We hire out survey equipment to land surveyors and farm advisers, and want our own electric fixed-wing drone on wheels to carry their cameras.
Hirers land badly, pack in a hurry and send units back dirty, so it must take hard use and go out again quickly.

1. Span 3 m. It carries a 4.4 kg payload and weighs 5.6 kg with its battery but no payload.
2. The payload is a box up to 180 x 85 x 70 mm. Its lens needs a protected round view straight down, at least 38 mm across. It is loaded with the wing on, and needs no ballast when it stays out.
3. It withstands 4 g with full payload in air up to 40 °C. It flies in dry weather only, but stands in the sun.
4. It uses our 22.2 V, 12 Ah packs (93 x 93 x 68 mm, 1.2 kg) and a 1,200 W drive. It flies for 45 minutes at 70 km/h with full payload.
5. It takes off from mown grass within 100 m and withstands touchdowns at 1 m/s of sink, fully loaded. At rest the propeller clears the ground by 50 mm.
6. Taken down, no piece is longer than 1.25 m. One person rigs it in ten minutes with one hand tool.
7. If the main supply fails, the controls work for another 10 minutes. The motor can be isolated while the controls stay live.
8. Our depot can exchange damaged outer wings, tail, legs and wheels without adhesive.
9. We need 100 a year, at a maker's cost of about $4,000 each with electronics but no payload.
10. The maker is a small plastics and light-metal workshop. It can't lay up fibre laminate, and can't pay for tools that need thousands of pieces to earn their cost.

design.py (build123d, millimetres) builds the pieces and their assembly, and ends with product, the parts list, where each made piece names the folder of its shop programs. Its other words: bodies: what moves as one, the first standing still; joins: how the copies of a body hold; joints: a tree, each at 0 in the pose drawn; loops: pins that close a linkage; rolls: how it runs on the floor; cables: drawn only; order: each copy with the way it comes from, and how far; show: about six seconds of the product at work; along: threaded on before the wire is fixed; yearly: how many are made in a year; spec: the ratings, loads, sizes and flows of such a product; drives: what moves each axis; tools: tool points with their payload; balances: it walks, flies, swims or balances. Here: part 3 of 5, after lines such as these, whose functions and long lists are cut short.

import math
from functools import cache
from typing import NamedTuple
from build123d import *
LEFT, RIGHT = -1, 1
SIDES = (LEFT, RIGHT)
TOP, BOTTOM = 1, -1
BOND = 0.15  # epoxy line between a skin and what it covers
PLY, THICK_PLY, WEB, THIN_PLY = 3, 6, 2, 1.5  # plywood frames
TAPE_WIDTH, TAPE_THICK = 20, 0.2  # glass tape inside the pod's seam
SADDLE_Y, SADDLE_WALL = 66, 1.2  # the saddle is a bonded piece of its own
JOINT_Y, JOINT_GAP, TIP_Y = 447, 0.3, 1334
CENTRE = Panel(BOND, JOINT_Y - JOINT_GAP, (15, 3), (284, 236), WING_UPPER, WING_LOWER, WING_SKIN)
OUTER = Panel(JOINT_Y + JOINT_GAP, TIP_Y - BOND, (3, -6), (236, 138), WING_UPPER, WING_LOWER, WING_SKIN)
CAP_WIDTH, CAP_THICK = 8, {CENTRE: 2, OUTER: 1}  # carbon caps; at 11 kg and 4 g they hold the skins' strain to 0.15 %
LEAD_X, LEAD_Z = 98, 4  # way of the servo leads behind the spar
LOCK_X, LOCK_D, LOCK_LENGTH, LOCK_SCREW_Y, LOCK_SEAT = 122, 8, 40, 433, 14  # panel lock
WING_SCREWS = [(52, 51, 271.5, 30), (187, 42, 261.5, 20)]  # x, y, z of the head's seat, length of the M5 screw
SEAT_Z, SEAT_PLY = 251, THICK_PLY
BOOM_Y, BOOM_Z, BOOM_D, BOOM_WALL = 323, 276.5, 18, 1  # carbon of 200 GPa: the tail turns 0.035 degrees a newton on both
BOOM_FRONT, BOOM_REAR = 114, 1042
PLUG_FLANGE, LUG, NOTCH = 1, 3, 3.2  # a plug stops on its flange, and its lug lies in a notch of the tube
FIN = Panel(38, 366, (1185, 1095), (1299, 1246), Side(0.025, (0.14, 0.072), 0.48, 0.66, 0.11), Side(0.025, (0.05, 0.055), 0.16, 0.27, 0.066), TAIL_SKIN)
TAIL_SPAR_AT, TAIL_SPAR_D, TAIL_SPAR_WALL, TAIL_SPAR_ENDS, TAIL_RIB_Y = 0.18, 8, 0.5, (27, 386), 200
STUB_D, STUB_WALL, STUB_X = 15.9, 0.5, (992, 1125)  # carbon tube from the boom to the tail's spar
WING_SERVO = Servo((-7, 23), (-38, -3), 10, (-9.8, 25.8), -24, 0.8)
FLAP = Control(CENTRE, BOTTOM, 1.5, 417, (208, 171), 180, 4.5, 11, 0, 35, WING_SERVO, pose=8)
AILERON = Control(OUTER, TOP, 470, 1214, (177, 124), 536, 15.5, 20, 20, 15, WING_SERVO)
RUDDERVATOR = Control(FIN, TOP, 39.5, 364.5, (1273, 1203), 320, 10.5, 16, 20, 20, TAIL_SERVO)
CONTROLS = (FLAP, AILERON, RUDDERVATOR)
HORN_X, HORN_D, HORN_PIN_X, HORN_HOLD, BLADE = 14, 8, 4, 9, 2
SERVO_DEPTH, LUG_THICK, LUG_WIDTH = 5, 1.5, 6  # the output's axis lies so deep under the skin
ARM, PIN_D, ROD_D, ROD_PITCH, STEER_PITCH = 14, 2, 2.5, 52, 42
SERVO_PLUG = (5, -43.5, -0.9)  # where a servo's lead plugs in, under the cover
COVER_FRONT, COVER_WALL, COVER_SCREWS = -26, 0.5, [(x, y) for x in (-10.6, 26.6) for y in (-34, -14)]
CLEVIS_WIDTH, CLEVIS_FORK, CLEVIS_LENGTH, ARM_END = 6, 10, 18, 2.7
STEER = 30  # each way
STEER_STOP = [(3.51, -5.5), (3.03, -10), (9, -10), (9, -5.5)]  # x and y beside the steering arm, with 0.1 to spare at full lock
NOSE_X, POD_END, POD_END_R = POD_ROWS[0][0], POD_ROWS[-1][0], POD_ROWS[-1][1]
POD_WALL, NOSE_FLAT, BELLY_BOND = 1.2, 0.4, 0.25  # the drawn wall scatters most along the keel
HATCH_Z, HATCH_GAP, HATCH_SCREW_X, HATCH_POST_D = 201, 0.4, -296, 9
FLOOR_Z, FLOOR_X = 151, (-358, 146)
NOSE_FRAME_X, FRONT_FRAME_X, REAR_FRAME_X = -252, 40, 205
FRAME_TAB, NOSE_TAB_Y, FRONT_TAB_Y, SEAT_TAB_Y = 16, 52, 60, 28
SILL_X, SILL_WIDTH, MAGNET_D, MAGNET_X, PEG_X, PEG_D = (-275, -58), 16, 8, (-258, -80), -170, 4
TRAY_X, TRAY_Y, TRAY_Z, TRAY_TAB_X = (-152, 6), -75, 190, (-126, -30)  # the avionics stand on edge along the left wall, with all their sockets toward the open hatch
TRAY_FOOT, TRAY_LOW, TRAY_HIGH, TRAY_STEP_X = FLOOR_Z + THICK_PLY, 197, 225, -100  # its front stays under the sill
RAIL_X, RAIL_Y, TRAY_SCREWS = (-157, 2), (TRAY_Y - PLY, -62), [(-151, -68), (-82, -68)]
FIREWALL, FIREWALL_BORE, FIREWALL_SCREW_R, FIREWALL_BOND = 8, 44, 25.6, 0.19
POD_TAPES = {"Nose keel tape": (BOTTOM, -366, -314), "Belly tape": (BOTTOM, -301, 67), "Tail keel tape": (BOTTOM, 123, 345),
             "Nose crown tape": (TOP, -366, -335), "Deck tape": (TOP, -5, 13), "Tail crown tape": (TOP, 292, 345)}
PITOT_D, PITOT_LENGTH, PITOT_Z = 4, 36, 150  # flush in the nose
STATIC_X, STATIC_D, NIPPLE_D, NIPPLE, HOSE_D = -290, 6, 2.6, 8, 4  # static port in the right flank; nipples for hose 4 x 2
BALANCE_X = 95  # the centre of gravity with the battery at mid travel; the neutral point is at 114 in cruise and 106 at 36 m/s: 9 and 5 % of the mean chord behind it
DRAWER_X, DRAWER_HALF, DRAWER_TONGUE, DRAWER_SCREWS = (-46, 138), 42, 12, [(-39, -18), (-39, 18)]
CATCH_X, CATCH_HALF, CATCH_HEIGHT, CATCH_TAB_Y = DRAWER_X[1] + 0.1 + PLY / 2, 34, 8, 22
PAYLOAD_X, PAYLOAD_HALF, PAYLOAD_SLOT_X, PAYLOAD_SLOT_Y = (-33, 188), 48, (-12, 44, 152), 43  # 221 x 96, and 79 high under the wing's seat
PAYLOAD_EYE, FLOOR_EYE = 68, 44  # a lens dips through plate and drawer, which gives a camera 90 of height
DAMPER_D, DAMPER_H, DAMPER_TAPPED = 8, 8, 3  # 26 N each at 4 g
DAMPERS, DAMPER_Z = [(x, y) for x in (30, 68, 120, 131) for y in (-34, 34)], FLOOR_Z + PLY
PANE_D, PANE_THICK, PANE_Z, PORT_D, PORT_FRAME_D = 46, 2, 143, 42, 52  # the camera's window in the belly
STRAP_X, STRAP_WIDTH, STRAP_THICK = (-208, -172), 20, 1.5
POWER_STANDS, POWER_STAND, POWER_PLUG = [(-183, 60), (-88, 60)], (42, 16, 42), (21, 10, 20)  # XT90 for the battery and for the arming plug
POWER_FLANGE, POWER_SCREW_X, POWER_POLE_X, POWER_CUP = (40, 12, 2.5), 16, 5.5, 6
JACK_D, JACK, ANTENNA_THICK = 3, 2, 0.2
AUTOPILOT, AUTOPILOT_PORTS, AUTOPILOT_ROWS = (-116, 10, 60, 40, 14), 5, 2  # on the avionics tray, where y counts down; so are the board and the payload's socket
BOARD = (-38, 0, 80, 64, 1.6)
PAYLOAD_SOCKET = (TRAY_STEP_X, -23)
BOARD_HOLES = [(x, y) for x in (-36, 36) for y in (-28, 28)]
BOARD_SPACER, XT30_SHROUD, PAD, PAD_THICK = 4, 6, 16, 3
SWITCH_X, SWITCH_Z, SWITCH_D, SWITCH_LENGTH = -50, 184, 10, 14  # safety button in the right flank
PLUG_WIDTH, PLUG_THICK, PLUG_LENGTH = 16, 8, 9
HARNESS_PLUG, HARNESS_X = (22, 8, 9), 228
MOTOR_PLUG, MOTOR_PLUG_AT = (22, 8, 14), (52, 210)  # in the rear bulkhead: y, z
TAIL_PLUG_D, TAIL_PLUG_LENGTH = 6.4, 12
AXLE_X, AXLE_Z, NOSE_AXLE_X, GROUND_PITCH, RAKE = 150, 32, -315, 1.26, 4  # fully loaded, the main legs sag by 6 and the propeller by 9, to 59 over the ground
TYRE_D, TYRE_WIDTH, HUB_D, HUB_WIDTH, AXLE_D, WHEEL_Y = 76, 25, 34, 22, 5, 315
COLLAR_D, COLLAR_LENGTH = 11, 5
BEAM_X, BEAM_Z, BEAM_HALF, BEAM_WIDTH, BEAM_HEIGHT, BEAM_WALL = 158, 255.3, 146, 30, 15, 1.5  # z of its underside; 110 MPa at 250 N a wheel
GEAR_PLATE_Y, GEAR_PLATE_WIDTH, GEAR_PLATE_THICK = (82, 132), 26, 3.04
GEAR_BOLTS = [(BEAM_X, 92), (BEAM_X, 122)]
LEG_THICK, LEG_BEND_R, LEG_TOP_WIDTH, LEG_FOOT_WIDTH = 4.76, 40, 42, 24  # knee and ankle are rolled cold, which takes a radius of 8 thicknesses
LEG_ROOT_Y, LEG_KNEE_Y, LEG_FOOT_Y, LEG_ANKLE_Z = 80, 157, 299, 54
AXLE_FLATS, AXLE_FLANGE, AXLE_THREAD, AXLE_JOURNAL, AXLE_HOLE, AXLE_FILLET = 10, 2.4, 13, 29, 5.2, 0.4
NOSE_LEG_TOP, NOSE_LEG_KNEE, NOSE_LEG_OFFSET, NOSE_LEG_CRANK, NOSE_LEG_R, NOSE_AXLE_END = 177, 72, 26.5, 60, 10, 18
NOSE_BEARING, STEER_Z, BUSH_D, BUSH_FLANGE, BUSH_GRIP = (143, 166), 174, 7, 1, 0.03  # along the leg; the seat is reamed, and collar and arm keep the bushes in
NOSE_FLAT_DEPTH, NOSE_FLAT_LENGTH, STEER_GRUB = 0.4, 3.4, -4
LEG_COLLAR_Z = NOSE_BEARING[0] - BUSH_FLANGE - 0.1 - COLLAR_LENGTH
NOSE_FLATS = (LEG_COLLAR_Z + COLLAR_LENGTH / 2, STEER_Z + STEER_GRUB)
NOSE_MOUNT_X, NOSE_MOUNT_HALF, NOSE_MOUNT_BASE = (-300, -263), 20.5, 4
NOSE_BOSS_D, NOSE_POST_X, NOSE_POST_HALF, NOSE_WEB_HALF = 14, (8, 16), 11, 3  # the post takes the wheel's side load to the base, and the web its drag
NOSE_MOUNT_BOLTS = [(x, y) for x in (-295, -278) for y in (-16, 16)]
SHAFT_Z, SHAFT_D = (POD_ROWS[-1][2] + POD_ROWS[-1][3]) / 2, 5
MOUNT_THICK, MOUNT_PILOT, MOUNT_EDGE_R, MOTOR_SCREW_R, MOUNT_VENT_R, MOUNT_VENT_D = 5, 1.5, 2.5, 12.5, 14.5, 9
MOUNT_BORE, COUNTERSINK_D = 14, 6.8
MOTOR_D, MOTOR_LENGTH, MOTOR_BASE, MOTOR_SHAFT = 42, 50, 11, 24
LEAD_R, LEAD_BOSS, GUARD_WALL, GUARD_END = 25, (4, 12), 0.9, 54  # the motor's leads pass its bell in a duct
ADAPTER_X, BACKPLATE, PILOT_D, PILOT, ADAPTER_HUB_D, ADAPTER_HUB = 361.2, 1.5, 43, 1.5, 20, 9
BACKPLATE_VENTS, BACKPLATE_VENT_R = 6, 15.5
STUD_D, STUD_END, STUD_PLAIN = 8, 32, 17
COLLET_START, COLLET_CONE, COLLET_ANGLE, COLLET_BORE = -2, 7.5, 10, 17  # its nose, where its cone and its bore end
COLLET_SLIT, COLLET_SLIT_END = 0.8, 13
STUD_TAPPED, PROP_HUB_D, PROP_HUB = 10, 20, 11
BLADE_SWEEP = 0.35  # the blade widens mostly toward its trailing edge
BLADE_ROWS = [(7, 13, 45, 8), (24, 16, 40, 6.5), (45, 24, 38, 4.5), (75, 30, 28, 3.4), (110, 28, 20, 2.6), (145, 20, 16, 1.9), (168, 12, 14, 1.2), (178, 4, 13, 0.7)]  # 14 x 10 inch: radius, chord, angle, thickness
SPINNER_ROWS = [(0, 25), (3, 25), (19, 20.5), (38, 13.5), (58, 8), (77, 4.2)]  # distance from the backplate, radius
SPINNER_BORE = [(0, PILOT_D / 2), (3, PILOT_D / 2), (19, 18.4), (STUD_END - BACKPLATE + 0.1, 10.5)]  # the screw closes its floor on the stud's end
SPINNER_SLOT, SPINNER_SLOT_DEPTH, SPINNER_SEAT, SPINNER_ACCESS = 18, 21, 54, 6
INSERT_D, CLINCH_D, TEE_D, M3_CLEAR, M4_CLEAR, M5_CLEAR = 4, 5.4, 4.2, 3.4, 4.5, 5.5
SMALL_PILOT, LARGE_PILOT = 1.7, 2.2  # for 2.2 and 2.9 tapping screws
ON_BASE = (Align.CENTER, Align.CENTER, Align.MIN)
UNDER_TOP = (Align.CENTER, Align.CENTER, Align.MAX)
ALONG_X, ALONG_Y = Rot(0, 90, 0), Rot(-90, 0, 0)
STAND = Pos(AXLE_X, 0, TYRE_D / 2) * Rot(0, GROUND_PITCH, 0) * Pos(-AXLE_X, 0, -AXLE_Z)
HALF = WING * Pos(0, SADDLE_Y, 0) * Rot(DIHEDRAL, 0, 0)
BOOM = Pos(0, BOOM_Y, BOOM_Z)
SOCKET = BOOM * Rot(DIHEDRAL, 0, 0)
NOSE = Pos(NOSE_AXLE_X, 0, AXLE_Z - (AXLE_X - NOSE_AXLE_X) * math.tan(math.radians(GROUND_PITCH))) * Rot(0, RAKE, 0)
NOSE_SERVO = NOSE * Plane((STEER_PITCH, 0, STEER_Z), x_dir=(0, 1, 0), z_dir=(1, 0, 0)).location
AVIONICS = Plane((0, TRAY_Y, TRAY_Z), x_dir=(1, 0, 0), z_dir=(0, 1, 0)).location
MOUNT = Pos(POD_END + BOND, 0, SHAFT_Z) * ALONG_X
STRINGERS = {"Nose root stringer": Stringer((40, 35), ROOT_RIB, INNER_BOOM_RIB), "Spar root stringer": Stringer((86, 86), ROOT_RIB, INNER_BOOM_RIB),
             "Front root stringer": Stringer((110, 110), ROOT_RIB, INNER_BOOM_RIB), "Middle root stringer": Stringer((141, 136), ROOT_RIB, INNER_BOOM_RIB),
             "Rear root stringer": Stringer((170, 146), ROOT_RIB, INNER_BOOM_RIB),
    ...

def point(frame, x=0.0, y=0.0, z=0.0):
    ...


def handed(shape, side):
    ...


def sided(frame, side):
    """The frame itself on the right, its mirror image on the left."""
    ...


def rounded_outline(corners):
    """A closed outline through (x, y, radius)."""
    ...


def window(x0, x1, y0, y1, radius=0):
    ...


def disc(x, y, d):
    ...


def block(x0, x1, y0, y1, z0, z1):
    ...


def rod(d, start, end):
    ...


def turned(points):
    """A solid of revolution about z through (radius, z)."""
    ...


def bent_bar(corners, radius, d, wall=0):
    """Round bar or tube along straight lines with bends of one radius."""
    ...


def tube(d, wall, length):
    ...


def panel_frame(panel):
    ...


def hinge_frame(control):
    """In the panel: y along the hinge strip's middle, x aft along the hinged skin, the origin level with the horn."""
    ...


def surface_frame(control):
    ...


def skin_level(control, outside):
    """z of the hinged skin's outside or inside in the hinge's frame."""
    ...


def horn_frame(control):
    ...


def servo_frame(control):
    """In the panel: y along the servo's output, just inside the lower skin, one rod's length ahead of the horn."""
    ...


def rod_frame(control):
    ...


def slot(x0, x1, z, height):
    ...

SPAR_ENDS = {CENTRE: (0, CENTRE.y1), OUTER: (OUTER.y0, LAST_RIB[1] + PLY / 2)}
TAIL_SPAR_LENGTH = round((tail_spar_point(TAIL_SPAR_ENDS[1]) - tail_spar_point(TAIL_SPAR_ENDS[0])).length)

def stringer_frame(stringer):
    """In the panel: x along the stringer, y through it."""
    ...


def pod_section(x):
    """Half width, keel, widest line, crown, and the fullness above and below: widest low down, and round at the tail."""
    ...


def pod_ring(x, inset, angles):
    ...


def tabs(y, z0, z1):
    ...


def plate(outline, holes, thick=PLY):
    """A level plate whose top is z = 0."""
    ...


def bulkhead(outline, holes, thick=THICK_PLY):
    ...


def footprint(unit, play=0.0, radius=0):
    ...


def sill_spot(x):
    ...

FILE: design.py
def make_tray_rail():
    """The avionics tray's foot."""
    notches = [window(x - FRAME_TAB / 2 - 0.1, x + FRAME_TAB / 2 + 0.1, RAIL_Y[0] - 1, TRAY_Y + 0.1) for x in TRAY_TAB_X]
    return plate(window(*RAIL_X, *RAIL_Y, 3), [*notches, *[disc(x, y, M3_CLEAR) for x, y in TRAY_SCREWS]], THICK_PLY)


def make_avionics_tray():
    (x0, x1), (foot, low, high), (x, y) = TRAY_X, (TRAY_Z - z for z in (TRAY_FOOT, TRAY_LOW, TRAY_HIGH)), PAYLOAD_SOCKET
    outline = [rounded_outline([(x0, foot, 0), (x0, low, 4), (TRAY_STEP_X, low, 0), (TRAY_STEP_X, high, 2), (x1, high, 4), (x1, foot, 0)]),
               *[window(tab - FRAME_TAB / 2, tab + FRAME_TAB / 2, foot, foot + THICK_PLY) for tab in TRAY_TAB_X]]
    holes = [*[disc(BOARD[0] + x, y, TEE_D) for x, y in BOARD_HOLES], window(x - 1, x + PLUG_LENGTH + 0.1, y - PLUG_WIDTH / 2 - 0.1, y + PLUG_WIDTH / 2 + 0.1),
             footprint((*AUTOPILOT[:2], 22, 22, 0), radius=6), footprint((*BOARD[:2], 58, 46, 0), radius=6)]
    return plate(outline, holes)


def make_plug_stand():
    """Carries a flanged XT90 socket, with room for its solder cups and leads underneath."""
    length, width, height = POWER_STAND
    with BuildPart() as stand:
        Box(length, width, height, align=ON_BASE)
        Box(length, width + 4, 1.5, align=ON_BASE)
        with Locations((0, 0, 1.5)):
            Box(length, width - 4, height - 10, align=ON_BASE, mode=Mode.SUBTRACT)
            Box(length - 16, width, height - 12, align=ON_BASE, mode=Mode.SUBTRACT)
        with Locations((0, 0, height)):
            Box(POWER_PLUG[0] + 0.6, POWER_PLUG[1] + 0.6, 20, mode=Mode.SUBTRACT)
            with GridLocations(2 * POWER_SCREW_X, 1, 2, 1):
                Hole(LARGE_PILOT / 2, 10)
    return stand.part


def make_payload_drawer():
    """Slides on the floor until its tongue is under the catch; two screws under the hatch hold its front."""
    x0, x1 = DRAWER_X
    corners = [(x0, DRAWER_HALF, 6), (x1 - 8, DRAWER_HALF, 0), (x1, DRAWER_HALF - 3, 0), (x1, DRAWER_TONGUE, 0), (x1 + 7, DRAWER_TONGUE - 2, 1)]
    holes = [disc(BALANCE_X, 0, PAYLOAD_EYE), *[disc(x, y, M3_CLEAR + 0.2) for x, y in DRAWER_SCREWS], window(-28, 50, -24, 24, 8)]
    with BuildPart() as drawer:
        add(plate(rounded_outline([(x, s * y, radius) for s in SIDES for x, y, radius in corners[::s]]), holes))
        with Locations(*[Pos(x, y, -PLY) * Rot(180, 0, 0) for x, y in DAMPERS]):
            CounterSinkHole(M3_CLEAR / 2, COUNTERSINK_D / 2, counter_sink_angle=90)
    return drawer.part


def make_drawer_catch():
    outline = [window(-CATCH_HALF, CATCH_HALF, FLOOR_Z, FLOOR_Z + CATCH_HEIGHT, 2), *tabs(CATCH_TAB_Y, FLOOR_Z - PLY, FLOOR_Z)]
    return bulkhead(outline, [window(-DRAWER_TONGUE - 0.3, DRAWER_TONGUE + 0.3, FLOOR_Z - 1, FLOOR_Z + PLY + 0.3)], PLY)


def make_payload_plate():
    """Takes the payload on M3 screws, on rubber mounts; it is fitted with the drawer on the bench."""
    x0, x1 = PAYLOAD_X
    corners = [(x0, PAYLOAD_HALF, 6), (x1 - 16, PAYLOAD_HALF, 6), (x1, PAYLOAD_HALF - 10, 6)]
    holes = [disc(BALANCE_X, 0, PAYLOAD_EYE), window(-20, 46, -24, 24, 8), window(144, 176, -24, 24, 8),
             *[slot(x - 10, x + 10, s * PAYLOAD_SLOT_Y, M3_CLEAR) for x in PAYLOAD_SLOT_X for s in SIDES]]
    with BuildPart() as piece:
        add(plate(rounded_outline([(x, s * y, radius) for s in SIDES for x, y, radius in corners[::s]]), holes))
        with Locations(*DAMPERS):
            CounterSinkHole(M3_CLEAR / 2, COUNTERSINK_D / 2, counter_sink_angle=90)
    return piece.part


def make_firewall():
    """The ring in the pod's tail that the motor mount is screwed to."""
    rings = [pod_ring(x, POD_WALL + FIREWALL_BOND, range(0, 360, 15)) for x in (POD_END - FIREWALL, POD_END + BOND)]
    with BuildPart() as ring:
        add(MOUNT.inverse() * Solid.make_loft([Wire([Edge.make_spline(points, periodic=True)]) for points in rings], ruled=True))
        Cylinder(FIREWALL_BORE / 2, 3 * FIREWALL, mode=Mode.SUBTRACT)
        add(lead_duct(GUARD_WALL + 0.4, -20, 1), mode=Mode.SUBTRACT)
        add(block(0, LEAD_R, *[s * (LEAD_BOSS[1] / 2 + GUARD_WALL + 0.4) for s in SIDES], -20, 1), mode=Mode.SUBTRACT)
        split(bisect_by=Plane.YZ.offset(POD_WALL + 0.8 - POD_END_R))  # a flat clears the seam's bead
        with PolarLocations(FIREWALL_SCREW_R, 4, 45):
            Cylinder(INSERT_D / 2, 3 * FIREWALL, mode=Mode.SUBTRACT)
    return ring.part


def make_regulator_board():
    return plate(window(-BOARD[2] / 2, BOARD[2] / 2, -BOARD[3] / 2, BOARD[3] / 2, 3), [disc(x, y, 3.2) for x, y in BOARD_HOLES], -BOARD[4])


def make_damping_pad():
    return plate(window(-PAD / 2, PAD / 2, -PAD / 2, PAD / 2, 2), [], PAD_THICK)


# ---------------------------------------------------------------- landing gear


def make_gear_beam():
    """A box tube through the saddle and both root ribs, in which the legs' moments cancel"""
    with BuildPart() as beam:
        with BuildSketch(Plane.XZ):
            Rectangle(BEAM_WIDTH, BEAM_HEIGHT)
            Rectangle(BEAM_WIDTH - 2 * BEAM_WALL, BEAM_HEIGHT - 2 * BEAM_WALL, mode=Mode.SUBTRACT)
        extrude(amount=BEAM_HALF, both=True)
        with Locations(*[(0, s * y, 0) for _, y in GEAR_BOLTS for s in SIDES]):
            Cylinder(M4_CLEAR / 2, BEAM_HEIGHT, align=UNDER_TOP, mode=Mode.SUBTRACT)
    return beam.part


def make_gear_plate():
    """Lies inside the beam and carries one leg's nuts"""
    return plate(window(-GEAR_PLATE_WIDTH / 2, GEAR_PLATE_WIDTH / 2, *GEAR_PLATE_Y, 3), [disc(0, y, CLINCH_D) for _, y in GEAR_BOLTS], GEAR_PLATE_THICK)


def leg_corners():
    """The middle line of the right leg in y and z."""
    top = BEAM_Z - LEG_THICK / 2
    return [Vector(LEG_ROOT_Y, top), Vector(LEG_KNEE_Y, top), Vector(LEG_FOOT_Y, LEG_ANKLE_Z), Vector(LEG_FOOT_Y, AXLE_Z - LEG_FOOT_WIDTH / 2)]


def leg_bends():
    """For knee and ankle: the angle, and how far the bend reaches to each side of its corner."""
    a, b, c, d = leg_corners()
    angles = [abs((b - a).get_angle(c - b)), abs((c - b).get_angle(d - c))]
    return [(angle, (LEG_BEND_R + LEG_THICK / 2) * math.tan(math.radians(angle / 2))) for angle in angles]


def make_main_leg(side):
    """A tapered leaf that is its own spring."""
    front, corners, (knee, ankle) = AXLE_X - LEG_FOOT_WIDTH / 2, leg_corners(), leg_bends()
    run = corners[2] - corners[1]
    slant = Plane((front, corners[1].X, corners[1].Y), x_dir=(1, 0, 0), z_dir=Vector(1, 0, 0).cross(Vector(0, run.X, run.Y)))
    with BuildPart() as leg:
        with BuildLine():
            path = FilletPolyline(*[(front, p.X, p.Y) for p in corners], radius=LEG_BEND_R + LEG_THICK / 2)
        with BuildSketch(Plane((front, corners[0].X, corners[0].Y), x_dir=(1, 0, 0), z_dir=(0, 1, 0))):
            Rectangle(LEG_TOP_WIDTH, LEG_THICK, align=(Align.MIN, Align.CENTER))
        sweep(path=path)
        extrude(slant * rounded_outline([(LEG_TOP_WIDTH, knee[1], 0), (LEG_FOOT_WIDTH, run.length - ankle[1], 0), (LEG_FOOT_WIDTH, 400, 0), (60, 400, 0), (60, knee[1], 0)]), amount=40, both=True, mode=Mode.SUBTRACT)
        fillet(leg.edges().filter_by(Axis.Y).group_by(Axis.Z)[0], LEG_FOOT_WIDTH / 2 - 1)
        with Locations(*[(x, y, BEAM_Z) for x, y in GEAR_BOLTS]):
            Cylinder(M4_CLEAR / 2, 20, mode=Mode.SUBTRACT)
        with Locations(Pos(AXLE_X, LEG_FOOT_Y + LEG_THICK / 2, AXLE_Z) * ALONG_Y):
            CounterSinkHole(AXLE_HOLE / 2, AXLE_HOLE / 2 + AXLE_FILLET, 10, counter_sink_angle=90)
    return handed(leg.part, side)


def make_main_axle():
    """M5 through the leg, a hexagon against it for the spanner, and the wheel's journal."""
    r, end = AXLE_D / 2, AXLE_FLANGE + AXLE_JOURNAL
    with BuildPart() as axle:
        add(turned([(0, -AXLE_THREAD), (r - 0.5, -AXLE_THREAD), (r, 0.5 - AXLE_THREAD), (r, end - 0.5), (r - 0.5, end), (0, end)]))
        with BuildSketch():
            RegularPolygon(AXLE_FLATS / 2, 6, major_radius=False)
        extrude(amount=AXLE_FLANGE)
        fillet(axle.edges().filter_by(GeomType.CIRCLE).filter_by_position(Axis.Z, -0.1, AXLE_FLANGE + 0.1), AXLE_FILLET)
    return axle.part


def nose_leg_corners():
    drop = NOSE_LEG_OFFSET / math.tan(math.radians(NOSE_LEG_CRANK))
    return [(0, 0, NOSE_LEG_TOP), (0, 0, NOSE_LEG_KNEE), (0, NOSE_LEG_OFFSET, NOSE_LEG_KNEE - drop), (0, NOSE_LEG_OFFSET, 0), (0, -NOSE_AXLE_END, 0)]


def make_nose_leg():
    with BuildPart() as leg:
        add(bent_bar(nose_leg_corners(), NOSE_LEG_R, AXLE_D))
        add([block(-AXLE_D, AXLE_D, AXLE_D / 2 - NOSE_FLAT_DEPTH, AXLE_D, z - NOSE_FLAT_LENGTH / 2, z + NOSE_FLAT_LENGTH / 2) for z in NOSE_FLATS], mode=Mode.SUBTRACT)
    return leg.part


def make_nose_mount():
    """Carries the nose leg's two bushes and the steering servo, and stops the steering arm"""
    low, high = NOSE_BEARING
    servo, wall = WING_SERVO, STEER_PITCH - LUG_THICK / 2
    (front, back), boss = NOSE_POST_X, NOSE_BOSS_D / 2
    with BuildPart() as mount:
        add(NOSE * rod(NOSE_BOSS_D, (0, 0, low), (0, 0, high)))
        with BuildSketch(Plane(NOSE * Pos(0, 0, low))):
            Polygon((0, -boss), (front, -NOSE_POST_HALF), (front, NOSE_POST_HALF), (0, boss), align=None)
        extrude(amount=high - low)
        add(NOSE * block(front, back, -NOSE_POST_HALF, NOSE_POST_HALF, 120, high))
        for s in SIDES:  # both stops, each on a foot that grows out of the boss
            stop = [point(Rot(0, 0, s * STEER), s * x, y) for x, y in STEER_STOP]
            foot = [Vector(0, 1 - boss), *stop[1:], Vector(0, boss - 1)]
            for corners, top in ((foot, high), (stop, STEER_Z + BLADE / 2)):
                add(NOSE * Solid.extrude(Pos(0, 0, high - 10) * rounded_outline([(p.X, p.Y, 0) for p in corners]), (0, 0, top - high + 10)))
        add(NOSE * block(back, wall - 5, -NOSE_WEB_HALF, NOSE_WEB_HALF, 120, high - 8))
        add(NOSE * block(wall - 7, wall, servo.lug_x[0] - 4, servo.lug_x[1] + 4, 120, STEER_Z + servo.lug_y + 8))
        split(bisect_by=Plane.XY.offset(FLOOR_Z))
        extrude(Pos(0, 0, FLOOR_Z) * window(*NOSE_MOUNT_X, -NOSE_MOUNT_HALF, NOSE_MOUNT_HALF, 4), amount=NOSE_MOUNT_BASE)
        add(NOSE_SERVO * block(servo.x[0] - 0.2, servo.x[1] + 0.2, servo.y[0] - 0.2, 0, -servo.thick / 2 - 0.2, 9), mode=Mode.SUBTRACT)
        add(NOSE * rod(BUSH_D - BUSH_GRIP, (0, 0, low), (0, 0, high)), mode=Mode.SUBTRACT)
        add([NOSE_SERVO * rod(SMALL_PILOT, (x, servo.lug_y, 0), (x, servo.lug_y, -10)) for x in servo.lug_x], mode=Mode.SUBTRACT)
        with Locations(*[(x, y, FLOOR_Z) for x, y in NOSE_MOUNT_BOLTS]):
            Cylinder(M3_CLEAR / 2, 2 * NOSE_MOUNT_BASE, mode=Mode.SUBTRACT)
    return mount.part


# ---------------------------------------------------------------- propeller drive


def make_motor_mount():
    """Closes the pod's tail; the motor hangs on its inside."""
    with BuildPart() as mount:
        Cylinder(POD_END_R, MOUNT_THICK, align=ON_BASE)
        fillet(mount.edges().sort_by(Axis.Z)[-1], MOUNT_EDGE_R)
        Cylinder(FIREWALL_BORE / 2 - 0.1, MOUNT_PILOT, align=UNDER_TOP)
        with Locations((0, 0, MOUNT_THICK)):
            Hole(MOUNT_BORE / 2)
            with PolarLocations(MOTOR_SCREW_R, 4):
                CounterSinkHole(M3_CLEAR / 2, COUNTERSINK_D / 2, counter_sink_angle=90)
            with PolarLocations(FIREWALL_SCREW_R, 4, 45):
                CounterSinkHole(M3_CLEAR / 2, COUNTERSINK_D / 2, counter_sink_angle=90)
            with PolarLocations(MOUNT_VENT_R, 4, 45):
                Hole(MOUNT_VENT_D / 2)
    return mount.part


def lead_duct(out, z0, z1):
    """Round the motor's three leads, in the motor's frame."""
    (thick, wide) = (size / 2 + out for size in LEAD_BOSS)
    return block(LEAD_R - thick, LEAD_R + thick, -wide, wide, z0, z1)


def make_lead_guard():
    """Bonded over the motor's lead boss; it keeps the leads off the bell, and comes out with the motor"""
    with BuildPart() as guard:
        add(lead_duct(GUARD_WALL + 0.1, -GUARD_END, -3))
        add([lead_duct(0.1, -GUARD_END, 0), Pos(-2, 0, 0) * lead_duct(0.1, 0.9 - MOTOR_BASE, 0)], mode=Mode.SUBTRACT)
    return guard.part


def cone_radius(z):
    return STUD_D / 2 + (COLLET_CONE - z) * math.tan(math.radians(COLLET_ANGLE))


def backplate_outline():
    plate_r, pilot, hub, bore = SPINNER_ROWS[0][1], PILOT_D / 2 - 0.05, ADAPTER_HUB_D / 2, cone_radius(COLLET_CONE - 0.5)
    return [(cone_radius(0), 0), (plate_r, 0), (plate_r, BACKPLATE), (pilot, BACKPLATE), (pilot, BACKPLATE + PILOT), (hub, BACKPLATE + PILOT), (hub, ADAPTER_HUB),
            (bore, ADAPTER_HUB), (bore, COLLET_CONE - 0.5)]


def make_propeller_adapter():
    """The spinner's vented backplate and the propeller's seat; its cone closes the collet."""
    with BuildPart() as adapter:
        add(turned(backplate_outline()))
        with PolarLocations(BACKPLATE_VENT_R, BACKPLATE_VENTS):
            Hole(MOUNT_VENT_D / 2)
    return adapter.part


def collet_outline():
    stud = STUD_D / 2
    return [(0, COLLET_START), (cone_radius(COLLET_START), COLLET_START), (stud, COLLET_CONE), (stud, STUD_END - 0.8), (stud - 0.8, STUD_END), (0, STUD_END)]


def make_collet():
    """A slit cone that the propeller's nut draws into the adapter, and so shut on the motor's shaft. Its M8 stud is left-hand, so that the propeller's drag tightens the nut"""
    with BuildPart() as collet:
        add(turned(collet_outline()))
        add(rod(SHAFT_D, (0, 0, COLLET_START), (0, 0, COLLET_BORE)), mode=Mode.SUBTRACT)
        add(block(-STUD_D, STUD_D, -COLLET_SLIT / 2, COLLET_SLIT / 2, COLLET_START, COLLET_SLIT_END), mode=Mode.SUBTRACT)
        with Locations((0, 0, STUD_END)):
            Cylinder(1.5, STUD_TAPPED, align=UNDER_TOP, mode=Mode.SUBTRACT)
    return collet.part


def make_spinner():
    length = SPINNER_ROWS[-1][0]
    with BuildPart() as spinner:
        with BuildSketch(Plane.XZ):
            with BuildLine():
                base, shoulder, bulge, waist, neck, tip = [(r, z) for z, r in SPINNER_ROWS]
                ThreePointArc(shoulder, bulge, waist)
                ThreePointArc(waist, neck, tip)
                Polyline(tip, (0, length), (0, SPINNER_BORE[-1][0]), *[(r, z) for z, r in SPINNER_BORE[::-1]], base, shoulder)
            make_face()
        revolve(axis=Axis.Z)
        with Locations((0, 0, length)):
            CounterBoreHole(M3_CLEAR / 2, SPINNER_ACCESS / 2, length - SPINNER_SEAT)
        Box(60, SPINNER_SLOT, SPINNER_SLOT_DEPTH, align=ON_BASE, mode=Mode.SUBTRACT)
    return spinner.part


# ---------------------------------------------------------------- standard parts

KEYS = {2.2: 1.5, 2.9: 2, 3: 2, 4: 2.5, 5: 3}


def screw(d, length, head, key, top):
    """A shank under a head given as (radius, z), with a socket for the key."""
    with BuildPart() as piece:
        add(turned([(0, -length), (0.38 * d, -length), (d / 2, 0.12 * d - length), *head, (0, top)]))
        with BuildSketch(Plane.XY.offset(top)):
            RegularPolygon(key / 2, 6, major_radius=False)
        extrude(amount=-0.45 * d, mode=Mode.SUBTRACT)
    return piece.part


def make_cap_screw(d, length):
    r = 0.75 * d + 0.5
    return screw(d, length, [(d / 2, 0), (r, 0), (r, 0.9 * d), (r - 0.1 * d, d)], KEYS[d] + (1 if d == 5 else 0.5), d)


def make_button_screw(d, length):
    return screw(d, length, [(d / 2, 0), (0.95 * d, 0), (0.95 * d, 0.08 * d), (0.86 * d, 0.22 * d), (0.66 * d, 0.42 * d), (0.42 * d, 0.55 * d)], KEYS[d], 0.55 * d)


def make_countersunk_screw(d, length):
    return screw(d, length, [(d / 2, -0.62 * d), (1.12 * d, 0)], KEYS[d], 0)


def make_set_screw(d, length):
    return screw(d, length, [(d / 2, 0)], d / 2, 0)


def make_tapping_screw(d, length):
    r, high = 0.95 * d, 0.83 * d
    with BuildPart() as piece:
        add(turned([(0, -length), (0.1 * d, -length), (d / 2, 0.8 * d - length), (d / 2, 0), (r, 0), (r, 0.58 * high), (0.67 * r, high), (0, high)]))
        with Locations((0, 0, high)), PolarLocations(0, 2, angular_range=180):
            Box(d, 0.25 * d, 0.6 * high, align=UNDER_TOP, mode=Mode.SUBTRACT)
    return piece.part


def make_nut(d, flats, height):
    with BuildPart() as nut:
        with BuildSketch():
            RegularPolygon(flats / 2, 6, major_radius=False)
        extrude(amount=height)
        Hole(d / 2)
    return nut.part


def make_lock_nut(d, flats, body, height):
    with BuildPart() as nut:
        add(make_nut(d, flats, body))
        with Locations((0, 0, body)):
            Cone(0.47 * flats, 0.4 * flats, height - body, align=ON_BASE)
        Hole(d / 2)
    return nut.part


def make_ring(bore, outside, height):
    return tube(outside, (outside - bore) / 2, height)


def make_pin(d, length):
    with BuildPart() as pin:
        Cylinder(d / 2, length, align=ON_BASE)
        chamfer(pin.edges().filter_by(GeomType.CIRCLE), min(d, length) / 15)
    return pin.part


def make_insert(length):
    return turned([(1.5, 0), (1.5, -length), (INSERT_D / 2, -length), (INSERT_D / 2, 0)])


def make_clinch_nut():
    return turned([(2, -0.9), (2.7, -0.9), (2.7, 0), (3.95, 0), (3.95, 2), (2, 2)])


def make_tee_nut():
    return turned([(2.5, -5.8), (3.25, -5.8), (3.25, 0), (8.5, 0), (8.5, 1.2), (2.5, 1.2)])


def make_floor_nut():
    """An M3 tee nut; the four prongs that are driven into the wood are left off"""
    return turned([(1.5, -PLY), (TEE_D / 2, -PLY), (TEE_D / 2, 0), (5.5, 0), (5.5, 1), (1.5, 1)])


def make_flange_nut():
    with BuildPart() as nut:
        add(make_nut(STUD_D, 13, 8))
        add(turned([(0, 0), (8.95, 0), (8.95, 1.2), (6.5, 2.3), (0, 2.3)]))
        Hole(STUD_D / 2)
    return nut.part


def make_threaded_rod(pitch):
    with BuildPart() as piece:
        Cylinder(ROD_D / 2, pitch - 2 * CLEVIS_FORK, align=UNDER_TOP)
    return piece.part

def make_bush():
    r = AXLE_D / 2 + 0.03
    return turned([(r, -4), (BUSH_D / 2, -4), (BUSH_D / 2, 0), (5.5, 0), (5.5, BUSH_FLANGE), (r, BUSH_FLANGE)])


def make_collar():
    with BuildPart() as collar:
        add(make_ring(AXLE_D + 0.04, COLLAR_D, COLLAR_LENGTH))
        add(rod(3, (0, 0, COLLAR_LENGTH / 2), (COLLAR_D, 0, COLLAR_LENGTH / 2)), mode=Mode.SUBTRACT)
    return collar.part


def make_damper_plate():
    return turned([(1.5, 0), (DAMPER_D / 2 - 0.2, 0), (DAMPER_D / 2 - 0.2, 1), (2.4, 1), (2.4, DAMPER_TAPPED), (1.5, DAMPER_TAPPED)])


def make_damper_rubber():
    lower = [(0, DAMPER_TAPPED + 0.6), (1.6, DAMPER_TAPPED + 0.6), (1.6, DAMPER_TAPPED), (2.4, DAMPER_TAPPED), (2.4, 1), (DAMPER_D / 2, 1)]
    return turned([*lower, *[(r, DAMPER_H - z) for r, z in lower[::-1]]])




def make_servo_case(servo):
    with BuildPart() as case:
        add(block(*servo.x, *servo.y, -servo.thick / 2, servo.thick / 2))
        fillet(case.edges().filter_by(Axis.Z), 1.5)
        extrude(window(servo.lug_x[0] - 2.6, servo.lug_x[1] + 2.6, servo.lug_y - LUG_WIDTH / 2, servo.lug_y + LUG_WIDTH / 2, 2), amount=LUG_THICK / 2, both=True)
        with Locations(*[(x, servo.lug_y) for x in servo.lug_x]):
            Hole(1.2)
        add(rod(5.1, (0, -12, 0), (0, 0, 0)), mode=Mode.SUBTRACT)
    return case.part


def lever(root):
    """An arm in the plane XY from a boss to an eye on -y."""
    with BuildSketch() as arm:
        Circle(root)
        Polygon((-root + 0.5, 0), (-ARM_END + 0.2, -ARM), (ARM_END - 0.2, -ARM), (root - 0.5, 0), align=None)
        with Locations((0, -ARM)):
            Circle(ARM_END)
            Circle(PIN_D / 2 + 0.03, mode=Mode.SUBTRACT)
    return arm.sketch


def make_servo_output():
    with BuildPart() as output:
        extrude(Plane.XZ * lever(3.8), amount=BLADE / 2, both=True)
        add([rod(5, (0, -11.9, 0), (0, 2.2, 0)), rod(7, (0, WING_SERVO.y[1] + 0.2, 0), (0, 0, 0))])
    return output.part


STEER_HUB = (NOSE_BEARING[1] + BUSH_FLANGE + 0.1 - STEER_Z, BLADE / 2)


def make_steering_arm():
    with BuildPart() as arm:
        extrude(lever(COLLAR_D / 2 - 1), amount=BLADE / 2, both=True)
        add(rod(COLLAR_D, (0, 0, STEER_HUB[0]), (0, 0, STEER_HUB[1])))
        Hole(AXLE_D / 2 + 0.02)
        add(rod(3, (0, 0, STEER_GRUB), (0, COLLAR_D, STEER_GRUB)), mode=Mode.SUBTRACT)
    return arm.part


def make_clevis():
    fork = CLEVIS_FORK
    with BuildPart() as clevis:
        with BuildSketch(Plane.XZ):
            add(rounded_outline([(-2.3, -2.3, 2.2), (fork - 1, -2.3, 0), (fork - 1, 2.3, 0), (-2.3, 2.3, 2.2)]))
            Circle(PIN_D / 2 - 0.01, mode=Mode.SUBTRACT)
        extrude(amount=CLEVIS_WIDTH / 2, both=True)
        add(block(-3, fork - 2.5, -BLADE / 2 - 0.3, BLADE / 2 + 0.3, -3, 3), mode=Mode.SUBTRACT)
        add(rod(4.4, (fork - 1, 0, 0), (CLEVIS_LENGTH, 0, 0)))
        add(rod(ROD_D, (fork - 1.5, 0, 0), (CLEVIS_LENGTH, 0, 0)), mode=Mode.SUBTRACT)
    return clevis.part


def make_motor_stator():
    r = MOTOR_D / 2
    with BuildPart() as stator:
        add(turned([(2.55, 0), (r - 1, 0), (r, -1), (r, -MOTOR_BASE), (r - 3.8, -MOTOR_BASE), (r - 3.8, 6 - MOTOR_LENGTH), (2.55, 6 - MOTOR_LENGTH)]))
        add([lead_duct(0, 1 - MOTOR_BASE, -3), Pos(-LEAD_BOSS[0], 0, 0) * lead_duct(0, 1 - MOTOR_BASE, -3)])
        with PolarLocations(MOTOR_SCREW_R, 4):
            Hole(1.5, 7)
        with PolarLocations(MOUNT_VENT_R, 4, 45):
            Hole(MOUNT_VENT_D / 2)
    return stator.part


def make_motor_rotor():
    r, shaft, rim = MOTOR_D / 2, SHAFT_D / 2, -MOTOR_BASE - 0.5
    with BuildPart() as rotor:
        add(turned([(0, -MOTOR_LENGTH), (r - 4, -MOTOR_LENGTH), (r, 3 - MOTOR_LENGTH), (r, rim), (r - 3.4, rim), (r - 3.4, 5 - MOTOR_LENGTH), (4, 5 - MOTOR_LENGTH),
                    (4, 5.9 - MOTOR_LENGTH), (shaft, 5.9 - MOTOR_LENGTH), (shaft, 0.1), (4, 0.1), (4, 0.7), (shaft, 0.7), (shaft, MOTOR_SHAFT), (0, MOTOR_SHAFT)]))
        with Locations((0, 0, -MOTOR_LENGTH)), PolarLocations(11.5, 6):
            Cylinder(4, 12, mode=Mode.SUBTRACT)
    return rotor.part


def make_propeller():
    with BuildPart() as propeller:
        Cylinder(PROP_HUB_D / 2, PROP_HUB)
        for way in SIDES:
            for radius, chord, angle, thick in BLADE_ROWS:
                lead = Vector(0, -way * math.cos(math.radians(angle)), -math.sin(math.radians(angle)))
                with BuildSketch(Plane(Vector(way * radius, 0, 0) - lead * BLADE_SWEEP * max(chord - BLADE_ROWS[0][1], 0), x_dir=lead, z_dir=(way, 0, 0))):
                    Ellipse(chord / 2, thick / 2)
            loft()
        Hole(STUD_D / 2 + 0.05)
    return propeller.part


def make_wheel_hub():
    r, half, bore = HUB_D / 2, HUB_WIDTH / 2, AXLE_D / 2 + 0.1
    face = [(bore, half), (6, half), (7.5, half - 2.5), (r - 4, half - 2.5), (r - 2, half), (r, half)]
    return turned([*face, *[(x, -z) for x, z in face[::-1]]])


def make_tyre():
    r, half = HUB_D / 2, TYRE_WIDTH / 2
    with BuildPart() as tyre:
        with BuildSketch(Plane.XZ):
            add(rounded_outline([(r, -half, 2), (TYRE_D / 2, -half, half - 0.5), (TYRE_D / 2, half, half - 0.5), (r, half, 2)]))
        revolve(axis=Axis.Z)
    return tyre.part


def make_module(unit, sockets=0, rows=1, jacks=()):
    """A cased unit standing on z = 0, with rows of keyed sockets and the jacks for its antennas in its top."""
    _, _, length, width, height = unit
    with BuildPart() as module:
        Box(length, width, height, align=ON_BASE)
        fillet(module.edges().filter_by(Axis.Z), min(length, width) / 8)
        if sockets:
            with Locations((0, 0, height)), GridLocations(length / (sockets + 1), width / rows, sockets, rows):
                Box(3.5, min(9, width - 4), 3, align=UNDER_TOP, mode=Mode.SUBTRACT)
        for x in jacks:
            add(rod(JACK_D, (x, 0, height), (x, 0, height + JACK)))
    return module.part


def make_battery(unit):
    _, _, length, width, height = unit
    with BuildPart() as battery:
        Box(length, width, height, align=ON_BASE)
        fillet(battery.edges().filter_by(Axis.X), 5)
    return battery.part


def make_battery_strap(unit, width, base=FLOOR_Z):
    half, top = unit[3] / 2, base - FLOOR_Z + unit[4]
    loop = lambda out: rounded_outline([(-half - out, -PLY - out, out + 0.1), (half + out, -PLY - out, out + 0.1), (half + out, top + out, 5 + out), (-half - out, top + out, 5 + out)])
    with BuildPart() as strap:
        with BuildSketch(Plane.YZ):
            add(loop(STRAP_THICK))
            add(loop(0), mode=Mode.SUBTRACT)
        extrude(amount=width / 2, both=True)
    return strap.part


def tongue(width, thick, depth):
    """The keyed nose of a plug, below z = 0."""
    x, y = width / 2, thick / 2
    return Solid.extrude(rounded_outline([(-x, -y, 0), (x - 1.5, -y, 0), (x, 1.5 - y, 0), (x, y, 0), (-x, y, 0)]), (0, 0, -depth))


def make_socket(width, thick, length):
    with BuildPart() as socket:
        Box(width, thick, length, align=UNDER_TOP)
        add(tongue(width - 2.8, thick - 2.8, length - 2), mode=Mode.SUBTRACT)
    return socket.part


def make_plug(width, thick, length):
    with BuildPart() as plug:
        Box(width, thick, length, align=ON_BASE)
        add(tongue(width - 3, thick - 3, length - 3))
    return plug.part


def make_power_socket():
    """XT90 for a panel: flange, body and two solder cups."""
    with BuildPart() as socket:
        Box(*POWER_FLANGE, align=UNDER_TOP)
        Box(*POWER_PLUG, align=UNDER_TOP, mode=Mode.SUBTRACT)
        add(make_socket(*POWER_PLUG))
        with GridLocations(2 * POWER_SCREW_X, 1, 2, 1):
            Hole(1.6)
        with Locations((0, 0, -POWER_PLUG[2])), GridLocations(2 * POWER_POLE_X, 1, 2, 1):
            Cylinder(3, POWER_CUP, align=UNDER_TOP)
    return socket.part


def make_tail_socket():
    r = TAIL_PLUG_D / 2
    return turned([(0, -TAIL_PLUG_LENGTH), (r, -TAIL_PLUG_LENGTH), (r, 0), (r - 1, 0), (r - 1, -7), (0, -7)])


def make_tail_plug():
    r = TAIL_PLUG_D / 2
    return turned([(0, -6), (r - 1.05, -6), (r - 1.05, 0), (r, 0), (r, TAIL_PLUG_LENGTH), (0, TAIL_PLUG_LENGTH)])


def with_nipple(d, length):
    """A bored body that ends in a barbed nipple for the hose."""
    r, end = NIPPLE_D / 2, length + NIPPLE
    return turned([(0.6, 0), (d / 2, 0), (d / 2, length), (r - 0.2, length), (r - 0.2, end - 2.5), (r, end - 2.5), (r - 0.4, end), (0.6, end)])


def make_pitot():
    return with_nipple(PITOT_D, PITOT_LENGTH)


def make_static_port():
    return with_nipple(STATIC_D, 3)


# ---------------------------------------------------------------- places

HANDS = {LEFT: "Left", RIGHT: "Right"}
CONTROL_NAMES = {FLAP: "flap", AILERON: "aileron", RUDDERVATOR: "ruddervator"}
SURFACES = [(control, side) for control in CONTROLS for side in SIDES]
UNDER = Rot(180, 0, 0)


def at(frame, side=RIGHT):
    return STAND * sided(frame, side)


def both(frame):
    return [at(frame, side) for side in SIDES]


def over(frame, side):
    """As at(), for a piece that is turned over to serve on the left."""
    return at(frame, side) * Rot(180 * (side == LEFT), 0, 0)


def about(frame, side):
    """As at(), for a piece that is turned end for end to serve on the left."""
    return at(frame, side) * Rot(0, 0, 180 * (side == LEFT))


def of(part_frame, control):
    return panel_frame(control.panel) * part_frame(control)


def on_floor(unit, z=FLOOR_Z):
    return STAND * Pos(unit[0], unit[1], z)


def on_tray(x, y, z=0.0):
    return at(AVIONICS) * Pos(x, y, z)


def rib_places(place):
    return both(panel_frame(place[0]) * Pos(0, place[1], 0))


def stringer_places(name):
    return both(HALF * stringer_frame(STRINGERS[name]))


def flat_skin_places(control):
    return [over(of(surface_frame, control) * Pos(0, 0, skin_level(control, 0.5)), side) for side in SIDES]


def strip_places(control):
    return both(of(hinge_frame, control) * Pos(0, (control.y0 + control.y1) / 2 - control.rod_y, 0))


def cover_place(control, side):
    return at(of(servo_frame, control) * Pos(0, 0, -SERVO_DEPTH), side)


def ring_of(frame, radius, start):
    return [frame * Rot(0, 0, start + 90 * k) * Pos(radius, 0, 0) for k in range(4)]


LARGE_SERVOS, SMALL_SERVOS = (1, 2, 3, 4, 7), (5, 6)  # the drives count flaps, ailerons, ruddervators, steering
STEERING_ARM = NOSE * Pos(0, 0, STEER_Z)
SERVO_CASES = [*[over(of(servo_frame, c), side) for c, side in SURFACES], at(NOSE_SERVO)]
SERVO_ARMS = [*[about(of(servo_frame, c), side) for c, side in SURFACES], at(NOSE_SERVO) * Rot(0, 90, 0)]
RODS = [*[at(of(rod_frame, c), side) for c, side in SURFACES], at(STEERING_ARM * Pos(STEER_PITCH, -ARM, 0) * Rot(90, 180, 0))]
CLEVISES = [link * end for link, pitch in zip(RODS, [ROD_PITCH] * len(SURFACES) + [STEER_PITCH]) for end in (Pos(), Pos(pitch, 0, 0) * Rot(0, 0, 180))]
HORN_WASHERS = [at(of(horn_frame, c) * Pos(0, 0, c.panel.skin), side) for c, side in SURFACES if c.face == TOP]
LUG_SCREWS = [*[at(of(servo_frame, c) * Pos(x, c.servo.lug_y, -LUG_THICK / 2) * UNDER, side) for c, side in SURFACES for x in c.servo.lug_x],
              *[at(NOSE_SERVO * Pos(x, WING_SERVO.lug_y, LUG_THICK / 2)) for x in WING_SERVO.lug_x]]
COVER_SCREW_PLACES = [at(of(servo_frame, c) * Pos(x, y, -SERVO_DEPTH - COVER_WALL) * UNDER, side) for c, side in SURFACES for x, y in COVER_SCREWS]
LOCK_BLOCKS, PIN_BLOCKS = (both(HALF * Pos(LOCK_X, y, 0)) for y in (LOCK_SCREW_Y, 2 * JOINT_Y - LOCK_SCREW_Y))
JOINT_PLUGS = both(HALF * Pos(LEAD_X, CENTRE.y1, LEAD_Z) * ALONG_Y)
HARNESS = at(Pos(HARNESS_X, 0, SEAT_Z) * Rot(0, 0, 90))
MOTOR_SOCKET = at(Pos(REAR_FRAME_X + THICK_PLY / 2, *MOTOR_PLUG_AT) * ALONG_X)
SERVO_PLUGS = [at(of(servo_frame, c) * Pos(*SERVO_PLUG) * ALONG_X, side) for c, side in SURFACES]
TAIL_PLUGS = [place for frame, x in ((SOCKET, BOOM_FRONT), (BOOM, STUB_X[0])) for place in both(frame * Pos(x - PLUG_FLANGE, 0, 0) * ALONG_X)]
POWER_PLUGS = [on_floor(stand, FLOOR_Z + POWER_STAND[2] + POWER_FLANGE[2]) for stand in POWER_STANDS]
WING_SCREW_PLACES = [at(Pos(x, y, z), side) for x, y, z, _ in WING_SCREWS for side in SIDES]
GEAR_BOLT_PLACES = [at(Pos(x, y, BEAM_Z), side) for side in SIDES for x, y in GEAR_BOLTS]
MAGNETS = [at(Pos(*sill_spot(x), HATCH_Z), side) for side in SIDES for x in MAGNET_X]
DAMPER_PLACES = [STAND * Pos(x, y, DAMPER_Z) for x, y in DAMPERS]
NOSE_BOLTS, TRAY_BOLTS, DRAWER_BOLTS = ([on_floor(spot) for spot in spots] for spots in (NOSE_MOUNT_BOLTS, TRAY_SCREWS, DRAWER_SCREWS))
FLOOR_NUTS = [bolt * Pos(0, 0, -PLY) * UNDER for bolt in (*NOSE_BOLTS, *TRAY_BOLTS, *DRAWER_BOLTS)]
BOARD_FEET = [on_tray(BOARD[0] + x, y) for x, y in BOARD_HOLES]
AXLES = both(Pos(AXLE_X, LEG_FOOT_Y + LEG_THICK / 2, AXLE_Z) * ALONG_Y)
WHEELS = [*both(Pos(AXLE_X, WHEEL_Y, AXLE_Z) * ALONG_Y), at(NOSE * ALONG_Y)]
COLLARS = [*[wheel * Pos(0, 0, HUB_WIDTH / 2 + 0.2) for wheel in (*WHEELS, WHEELS[2] * UNDER)],
           at(NOSE * Pos(0, 0, LEG_COLLAR_Z) * Rot(0, 0, 90))]
GRUBS = [*[collar * Pos(COLLAR_D / 2, 0, COLLAR_LENGTH / 2) * ALONG_X for collar in COLLARS[:-1]], *[at(NOSE * Pos(0, COLLAR_D / 2 - NOSE_FLAT_DEPTH, z) * ALONG_Y) for z in NOSE_FLATS]]
MOUNT_FACE = at(MOUNT * Pos(0, 0, MOUNT_THICK - 0.04))
PROP_SEAT = ADAPTER_HUB + PROP_HUB
SWITCH = Pos(SWITCH_X, pod_section(SWITCH_X)[0] + 1 - SWITCH_LENGTH, SWITCH_Z) * ALONG_Y


# ---------------------------------------------------------------- parts list

WHITE, PRINTED, BLACK, BRIGHT, BIRCH = "white plastic", "white plastic", "black anodised", "aluminium", "birch"


def made(material, finish, *names):
    """A name that starts with * stands for a left and a right piece."""
    full = [n for name in names for n in ([f"{hand} {name[1:]}" for hand in HANDS.values()] if name[0] == "*" else [name])]
    return {name: {"folder": name.lower().replace(" ", "_"), "material": material, "finish": finish} for name in full}


def unit(name, material, finish, grams, **more):
    return {"bought": name, "material": material, "finish": finish, "grams": grams, **more}


def carbon(name, area, length):
    """Carbon tube or strip from stock, by its section in mm2 and its length."""
    return unit(f"{name} x {length:.0f}", "carbon fibre", "black plastic", round(1.6e-3 * area * length, 1))


def carbon_tube(kind, d, wall, length):
    return carbon(f"roll-wrapped carbon tube, {kind}, {d:g} x {d - 2 * wall:g}", math.pi * wall * (d - wall), length)


def carbon_cap(panel, length):
    return carbon(f"pultruded carbon strip, 130 GPa, {CAP_WIDTH} x {CAP_THICK[panel]}", CAP_WIDTH * CAP_THICK[panel], length)


def tape(length):
    return unit(f"glass fibre tape {TAPE_WIDTH} x {TAPE_THICK}", "glass fabric", "white fabric", round(1.7e-3 * TAPE_WIDTH * TAPE_THICK * length, 1), flexible=True)


def thread(male, d, pitch, start, end):
    return {"male": male, "d": d, "pitch": pitch, "from": list(start), "to": list(end)}


MOTOR_NAME = "brushless outrunner motor 4250, 410 KV, 22.2 V 1200 W, 55 A peak, shaft 5, open base"  # wound for the 14 x 10 propeller on six cells
SERVO_NAME = "digital wing servo 30 x 10 x 35, 7.4 V 1.2 A, 0.8 N m, metal gears, with 14 mm arm"
TAIL_SERVO_NAME = "digital micro wing servo 23.5 x 8 x 17, 7.4 V 0.8 A, 0.5 N m, metal gears, with 14 mm arm"
WHEEL_NAME = "model aircraft wheel 76 x 25, bore 5, foam rubber tyre on a nylon hub"
DAMPER_NAME = "rubber buffer mount 8 x 8 M3, two tapped holes, 40 N"
PANEL_NAMES, FACE_NAMES = {CENTRE: "centre", OUTER: "outer", FIN: "tail"}, {TOP: "upper", BOTTOM: "lower"}
STANDARD = {
    "ISO4762 M5x30": ["Front wing screw"], "ISO4762 M5x20": ["Rear wing screw"], "ISO4762 M3x30": ["Spinner screw"],
    "ISO4762 M3x12": ["Tray screw"], "ISO4762 M3x10": ["Nose mount screw", "Board screw"], "ISO7380 M4x12": ["Leg screw"],
    "ISO7380 M3x8": ["Boom screw", "Tail screw", "Lock screw", "Drawer screw"], "ISO7380 M3x6": ["Apex screw"], "ISO10642 M3x6": ["Damper screw", "Damper foot screw"], "ISO10642 M3x10": ["Mount screw"], "ISO10642 M3x12": ["Motor screw"],
    "ISO4026 M3x3": ["Collar set screw"], "TAPPING 2.9x9.5": ["Horn screw", "Socket screw", "Hatch screw"], "TAPPING 2.2x6.5": ["Servo screw", "Cover screw"], "ISO7040 M5": ["Axle nut"],
    "ISO4032 M2.5": ["Rod nut"], "ISO7089 M3": ["Horn washer"], "CLINCH M4": ["Clinch nut"],
    "INSERT M3x5": ["Firewall insert", "Boom insert", "Lock insert"], "INSERT M3x4": ["Apex insert", "Sleeve insert"], "MAGNET 8x3": ["Magnet"],
    "ISO2338 6x20": ["Incidence pin"], "ISO2338 4x8": ["Hatch peg"], "ISO2338 2x6": ["Clevis pin"], "ROD M2.5x32": ["Push rod"], "ROD M2.5x22": ["Steering rod"]}
PIECES = {
    **made("ASA", WHITE, "*pod shell", "Hatch", "*centre upper skin", "*centre lower skin", "*outer upper skin", "*outer lower skin", "*tail outer skin", "*tail inner skin",
           "*flap shell", "*aileron shell", "*ruddervator shell", "Flap skin", "Aileron skin", "Ruddervator skin", "*servo cover",
           *[f"*{name} nose strip" for name in PANEL_NAMES.values()]),
    **made("PA12", PRINTED, "Wing saddle", "*wing tip", "Boom socket", "Boom plug", "Lock block", "Pin block", "*tail sleeve", "*apex", "*servo frame", "*tail servo frame", "Firewall", "Nose mount",
           "Stub plug", "Screw pad", "*air inlet", "Window frame", "Plug stand", "Battery tray", "Lead guard", "Hatch post",
           *[f"{name.capitalize()} {part}" for name in CONTROL_NAMES.values() for part in ("horn", "horn block")]),
    **made("plywood", BIRCH, "Floor", "Nose bulkhead", "Front bulkhead", "Rear bulkhead", "Wing seat", "Sill", "Hatch frame", "Tray rail", "Avionics tray",
           "Payload drawer", "Drawer catch", "Payload plate", "Root rib", "Gear rib", "Inner boom rib", "Outer boom rib", "End rib", "Joint rib", "Sleeve rib",
           "Middle rib", "Outer rib", "Last rib", "Tail rib", "Flap web", "Aileron web", "Tail web", "Centre spar web", "Outer spar web", *STRINGERS),
    **made("aluminium 7075-T6", BRIGHT, "Centre spar", "Spar sleeve", "Lock pin", "Propeller adapter", "Collet"),
    **made("aluminium 7075-T6", "dark grey anodised", "Joiner"),
    **made("aluminium 7075-T6", BLACK, "*main leg"),
    **made("acetal (POM)", "black plastic", "Spinner"),
    **made("aluminium 6061-T6", BRIGHT, "Gear beam", "Gear plate"),
    **made("aluminium 6061-T6", "white paint", "Motor mount"),
    **made("alloy steel 42CrMo4", "zinc steel", "Main axle"),
    **made("spring steel", "zinc steel", "Nose leg"),
    **made("foam", "dark grey foam", "Damping pad"),
    **made("FR4", "green", "Regulator board"),
    **{name: {"bought": standard} for standard, names in STANDARD.items() for name in names},
    "Boom": carbon_tube("high modulus, 200 GPa", BOOM_D, BOOM_WALL, BOOM_REAR - BOOM_FRONT),  # the tubes come cut to length, drilled and notched
    "Tail stub": carbon_tube("100 GPa, ground", STUB_D, STUB_WALL, STUB_X[1] - STUB_X[0]),
    "Tail spar": carbon_tube("100 GPa", TAIL_SPAR_D, TAIL_SPAR_WALL, TAIL_SPAR_LENGTH),
    **{f"Centre {name} cap": carbon_cap(CENTRE, 2 * (SADDLE_Y + CENTRE.y1)) for name in FACE_NAMES.values()},
    **{f"{hand} {name} cap": carbon_cap(OUTER, SPAR_ENDS[OUTER][1] - OUTER.y0) for hand in HANDS.values() for name in FACE_NAMES.values()},
    **{name: tape(x1 - x0) for name, (_, x0, x1) in POD_TAPES.items()},
    "Motor stator": unit(MOTOR_NAME, "steel", "dark grey paint", 135, threads=[thread(False, 3, 0.5, point(p), point(p, 0, 0, -7)) for p in ring_of(Pos(), MOTOR_SCREW_R, 0)]),
    "Motor rotor": unit(MOTOR_NAME, "steel", "dark grey paint", 85),
    "Propeller": unit("propeller 14 x 10 inch, electric, bore 8", "PA6-GF30", "#6b6a66 plastic", 34),
    "Servo": unit(SERVO_NAME, "aluminium", "black plastic", 23),
    "Servo arm": unit(SERVO_NAME, "steel", "steel", 2),
    "Tail servo": unit(TAIL_SERVO_NAME, "aluminium", "black plastic", 8),
    "Tail servo arm": unit(TAIL_SERVO_NAME, "steel", "steel", 1.5),
    "Clevis": unit("clevis M2.5 for a 2 mm pin, aluminium", "aluminium", "aluminium", 0.8, threads=[thread(False, ROD_D, 0.45, (CLEVIS_LENGTH, 0, 0), (8.5, 0, 0))]),
    **{f"{name.capitalize()} hinge strip": unit("aramid hinge tape 10 x 0.2", "aramid fabric", "#c9b458 plastic", round((c.y1 - c.y0) / 400, 1), flexible=True) for c, name in CONTROL_NAMES.items()},
    "Wheel hub": unit(WHEEL_NAME, "PA6", "light grey plastic", 12),
    "Tyre": unit(WHEEL_NAME, "rubber", "black rubber", 22),
    "Collar": unit("shaft collar 5 x 11 x 5, tapped M3", "steel", "zinc steel", 2.7, threads=[thread(False, 3, 0.5, (COLLAR_D / 2, 0, COLLAR_LENGTH / 2), (AXLE_D / 2, 0, COLLAR_LENGTH / 2))]),
    "Steering arm": unit("nose gear steering arm, bore 5, tapped M3", "aluminium", "aluminium", 2, threads=[thread(False, 3, 0.5, (0, COLLAR_D / 2, STEER_GRUB), (0, AXLE_D / 2, STEER_GRUB))]),
    "Nose bush": unit("flanged plain bush 5 x 7 x 5, flange 11, plastic", "acetal (POM)", "grey plastic", 0.2),
    "Propeller nut": unit("flange nut M8 LH, left-hand thread, smooth, class 8, zinc plated, DIN 6923", "steel, class 8", "zinc steel", 7.9, threads=[thread(False, STUD_D, 1.25, (0, 0, 0), (0, 0, 8))]),
    "Board spacer": unit("round spacer M3 x 4, bore 3.2, outside 6, nylon", "PA6", "white plastic", 0.1),
    "Tee nut": unit("tee nut M5 x 7, plain round flange, steel", "mild steel", "zinc steel", 2.7, threads=[thread(False, 5, 0.8, (0, 0, -5.8), (0, 0, 1.2))]),
    **{name: unit("tee nut M3 x 4, four prongs, steel", "mild steel", "zinc steel", 0.9, threads=[thread(False, 3, 0.5, (0, 0, -PLY), (0, 0, 1))]) for name in ("Floor nut", "Board nut")},
    "Window pane": unit(f"optical window {PANE_D} x {PANE_THICK}, coated glass", "glass", "clear", 8.3),
    "Damper plate": unit(DAMPER_NAME, "zinc steel", "zinc steel", 0.5, threads=[thread(False, 3, 0.5, (0, 0, 0), (0, 0, DAMPER_TAPPED))]),
    "Damper rubber": unit(DAMPER_NAME, "rubber, 55 shore a", "black rubber", 0.3, flexible=True),
    "Battery": unit("lithium-ion battery pack 6S4P 22.2 V 12 Ah 80 A, with protection board and thermistor", "PVC", "blue plastic", 1200),
    "Battery strap": unit("hook and loop strap 20 x 400", "nylon webbing", "black fabric", 6, flexible=True),
    "Backup battery": unit("lithium polymer battery pack 3S 11.1 V 850 mAh 15 A, with protection board, thermistor and XT30 lead", "PVC", "blue plastic", 76),
    "Backup strap": unit("hook and loop strap 10 x 150", "nylon webbing", "black fabric", 1.5, flexible=True),
    "Power socket": unit("XT90 socket with a flange for panels, 90 A", "PA6", "yellow plastic", 10),
    "Battery plug": unit("XT90 anti-spark plug, 90 A", "PA6", "yellow plastic", 8),
    "Arming plug": unit("XT90 anti-spark shorting plug, 90 A, with a 5.6 ohm leading contact", "PA6", "red plastic", 9),
    "Current sensor": unit("current and voltage sensor module 90 A, with a 20 A fused tap", "ABS", "black plastic", 18),
    "Speed controller": unit("brushless speed controller 80 A, 25 V, with heat sink", "aluminium", "black plastic", 62),
    "Autopilot": unit("autopilot module 5 V 2 W, with inertial sensors and barometer", "ABS", "dark grey plastic", 38),
    "Satellite receiver": unit("GNSS receiver and compass module 5 V 0.3 W", "ABS", "black plastic", 14),
    "Telemetry radio": unit("telemetry radio module 915 MHz 5 V 1 W, with a coaxial jack", "ABS", "black plastic", 16),
    "Receiver": unit("radio control receiver module 2.4 GHz 5 V 0.3 W, with two coaxial jacks for diversity", "ABS", "black plastic", 9),
    "Telemetry antenna": unit("flexible dipole antenna 915 MHz, self-adhesive, with coaxial lead", "PET", "black plastic", 1, flexible=True),
    **{name: unit("flexible dipole antenna 2.4 GHz, self-adhesive, with coaxial lead", "PET", "black plastic", 0.5, flexible=True) for name in ("Nose antenna", "Flank antenna")},
    "Airspeed sensor": unit("differential pressure sensor module 5 V 0.1 W, with two hose nipples", "ABS", "black plastic", 4),
    "Laser altimeter": unit("laser range finder module 5 V 0.5 W", "ABS", "black plastic", 9),
    "Safety switch": unit("safety push button module 5 V", "ABS", "black plastic", 2),
    "Pitot tube": unit("pitot tube with a hose nipple", "aluminium", "white paint", 1.2),
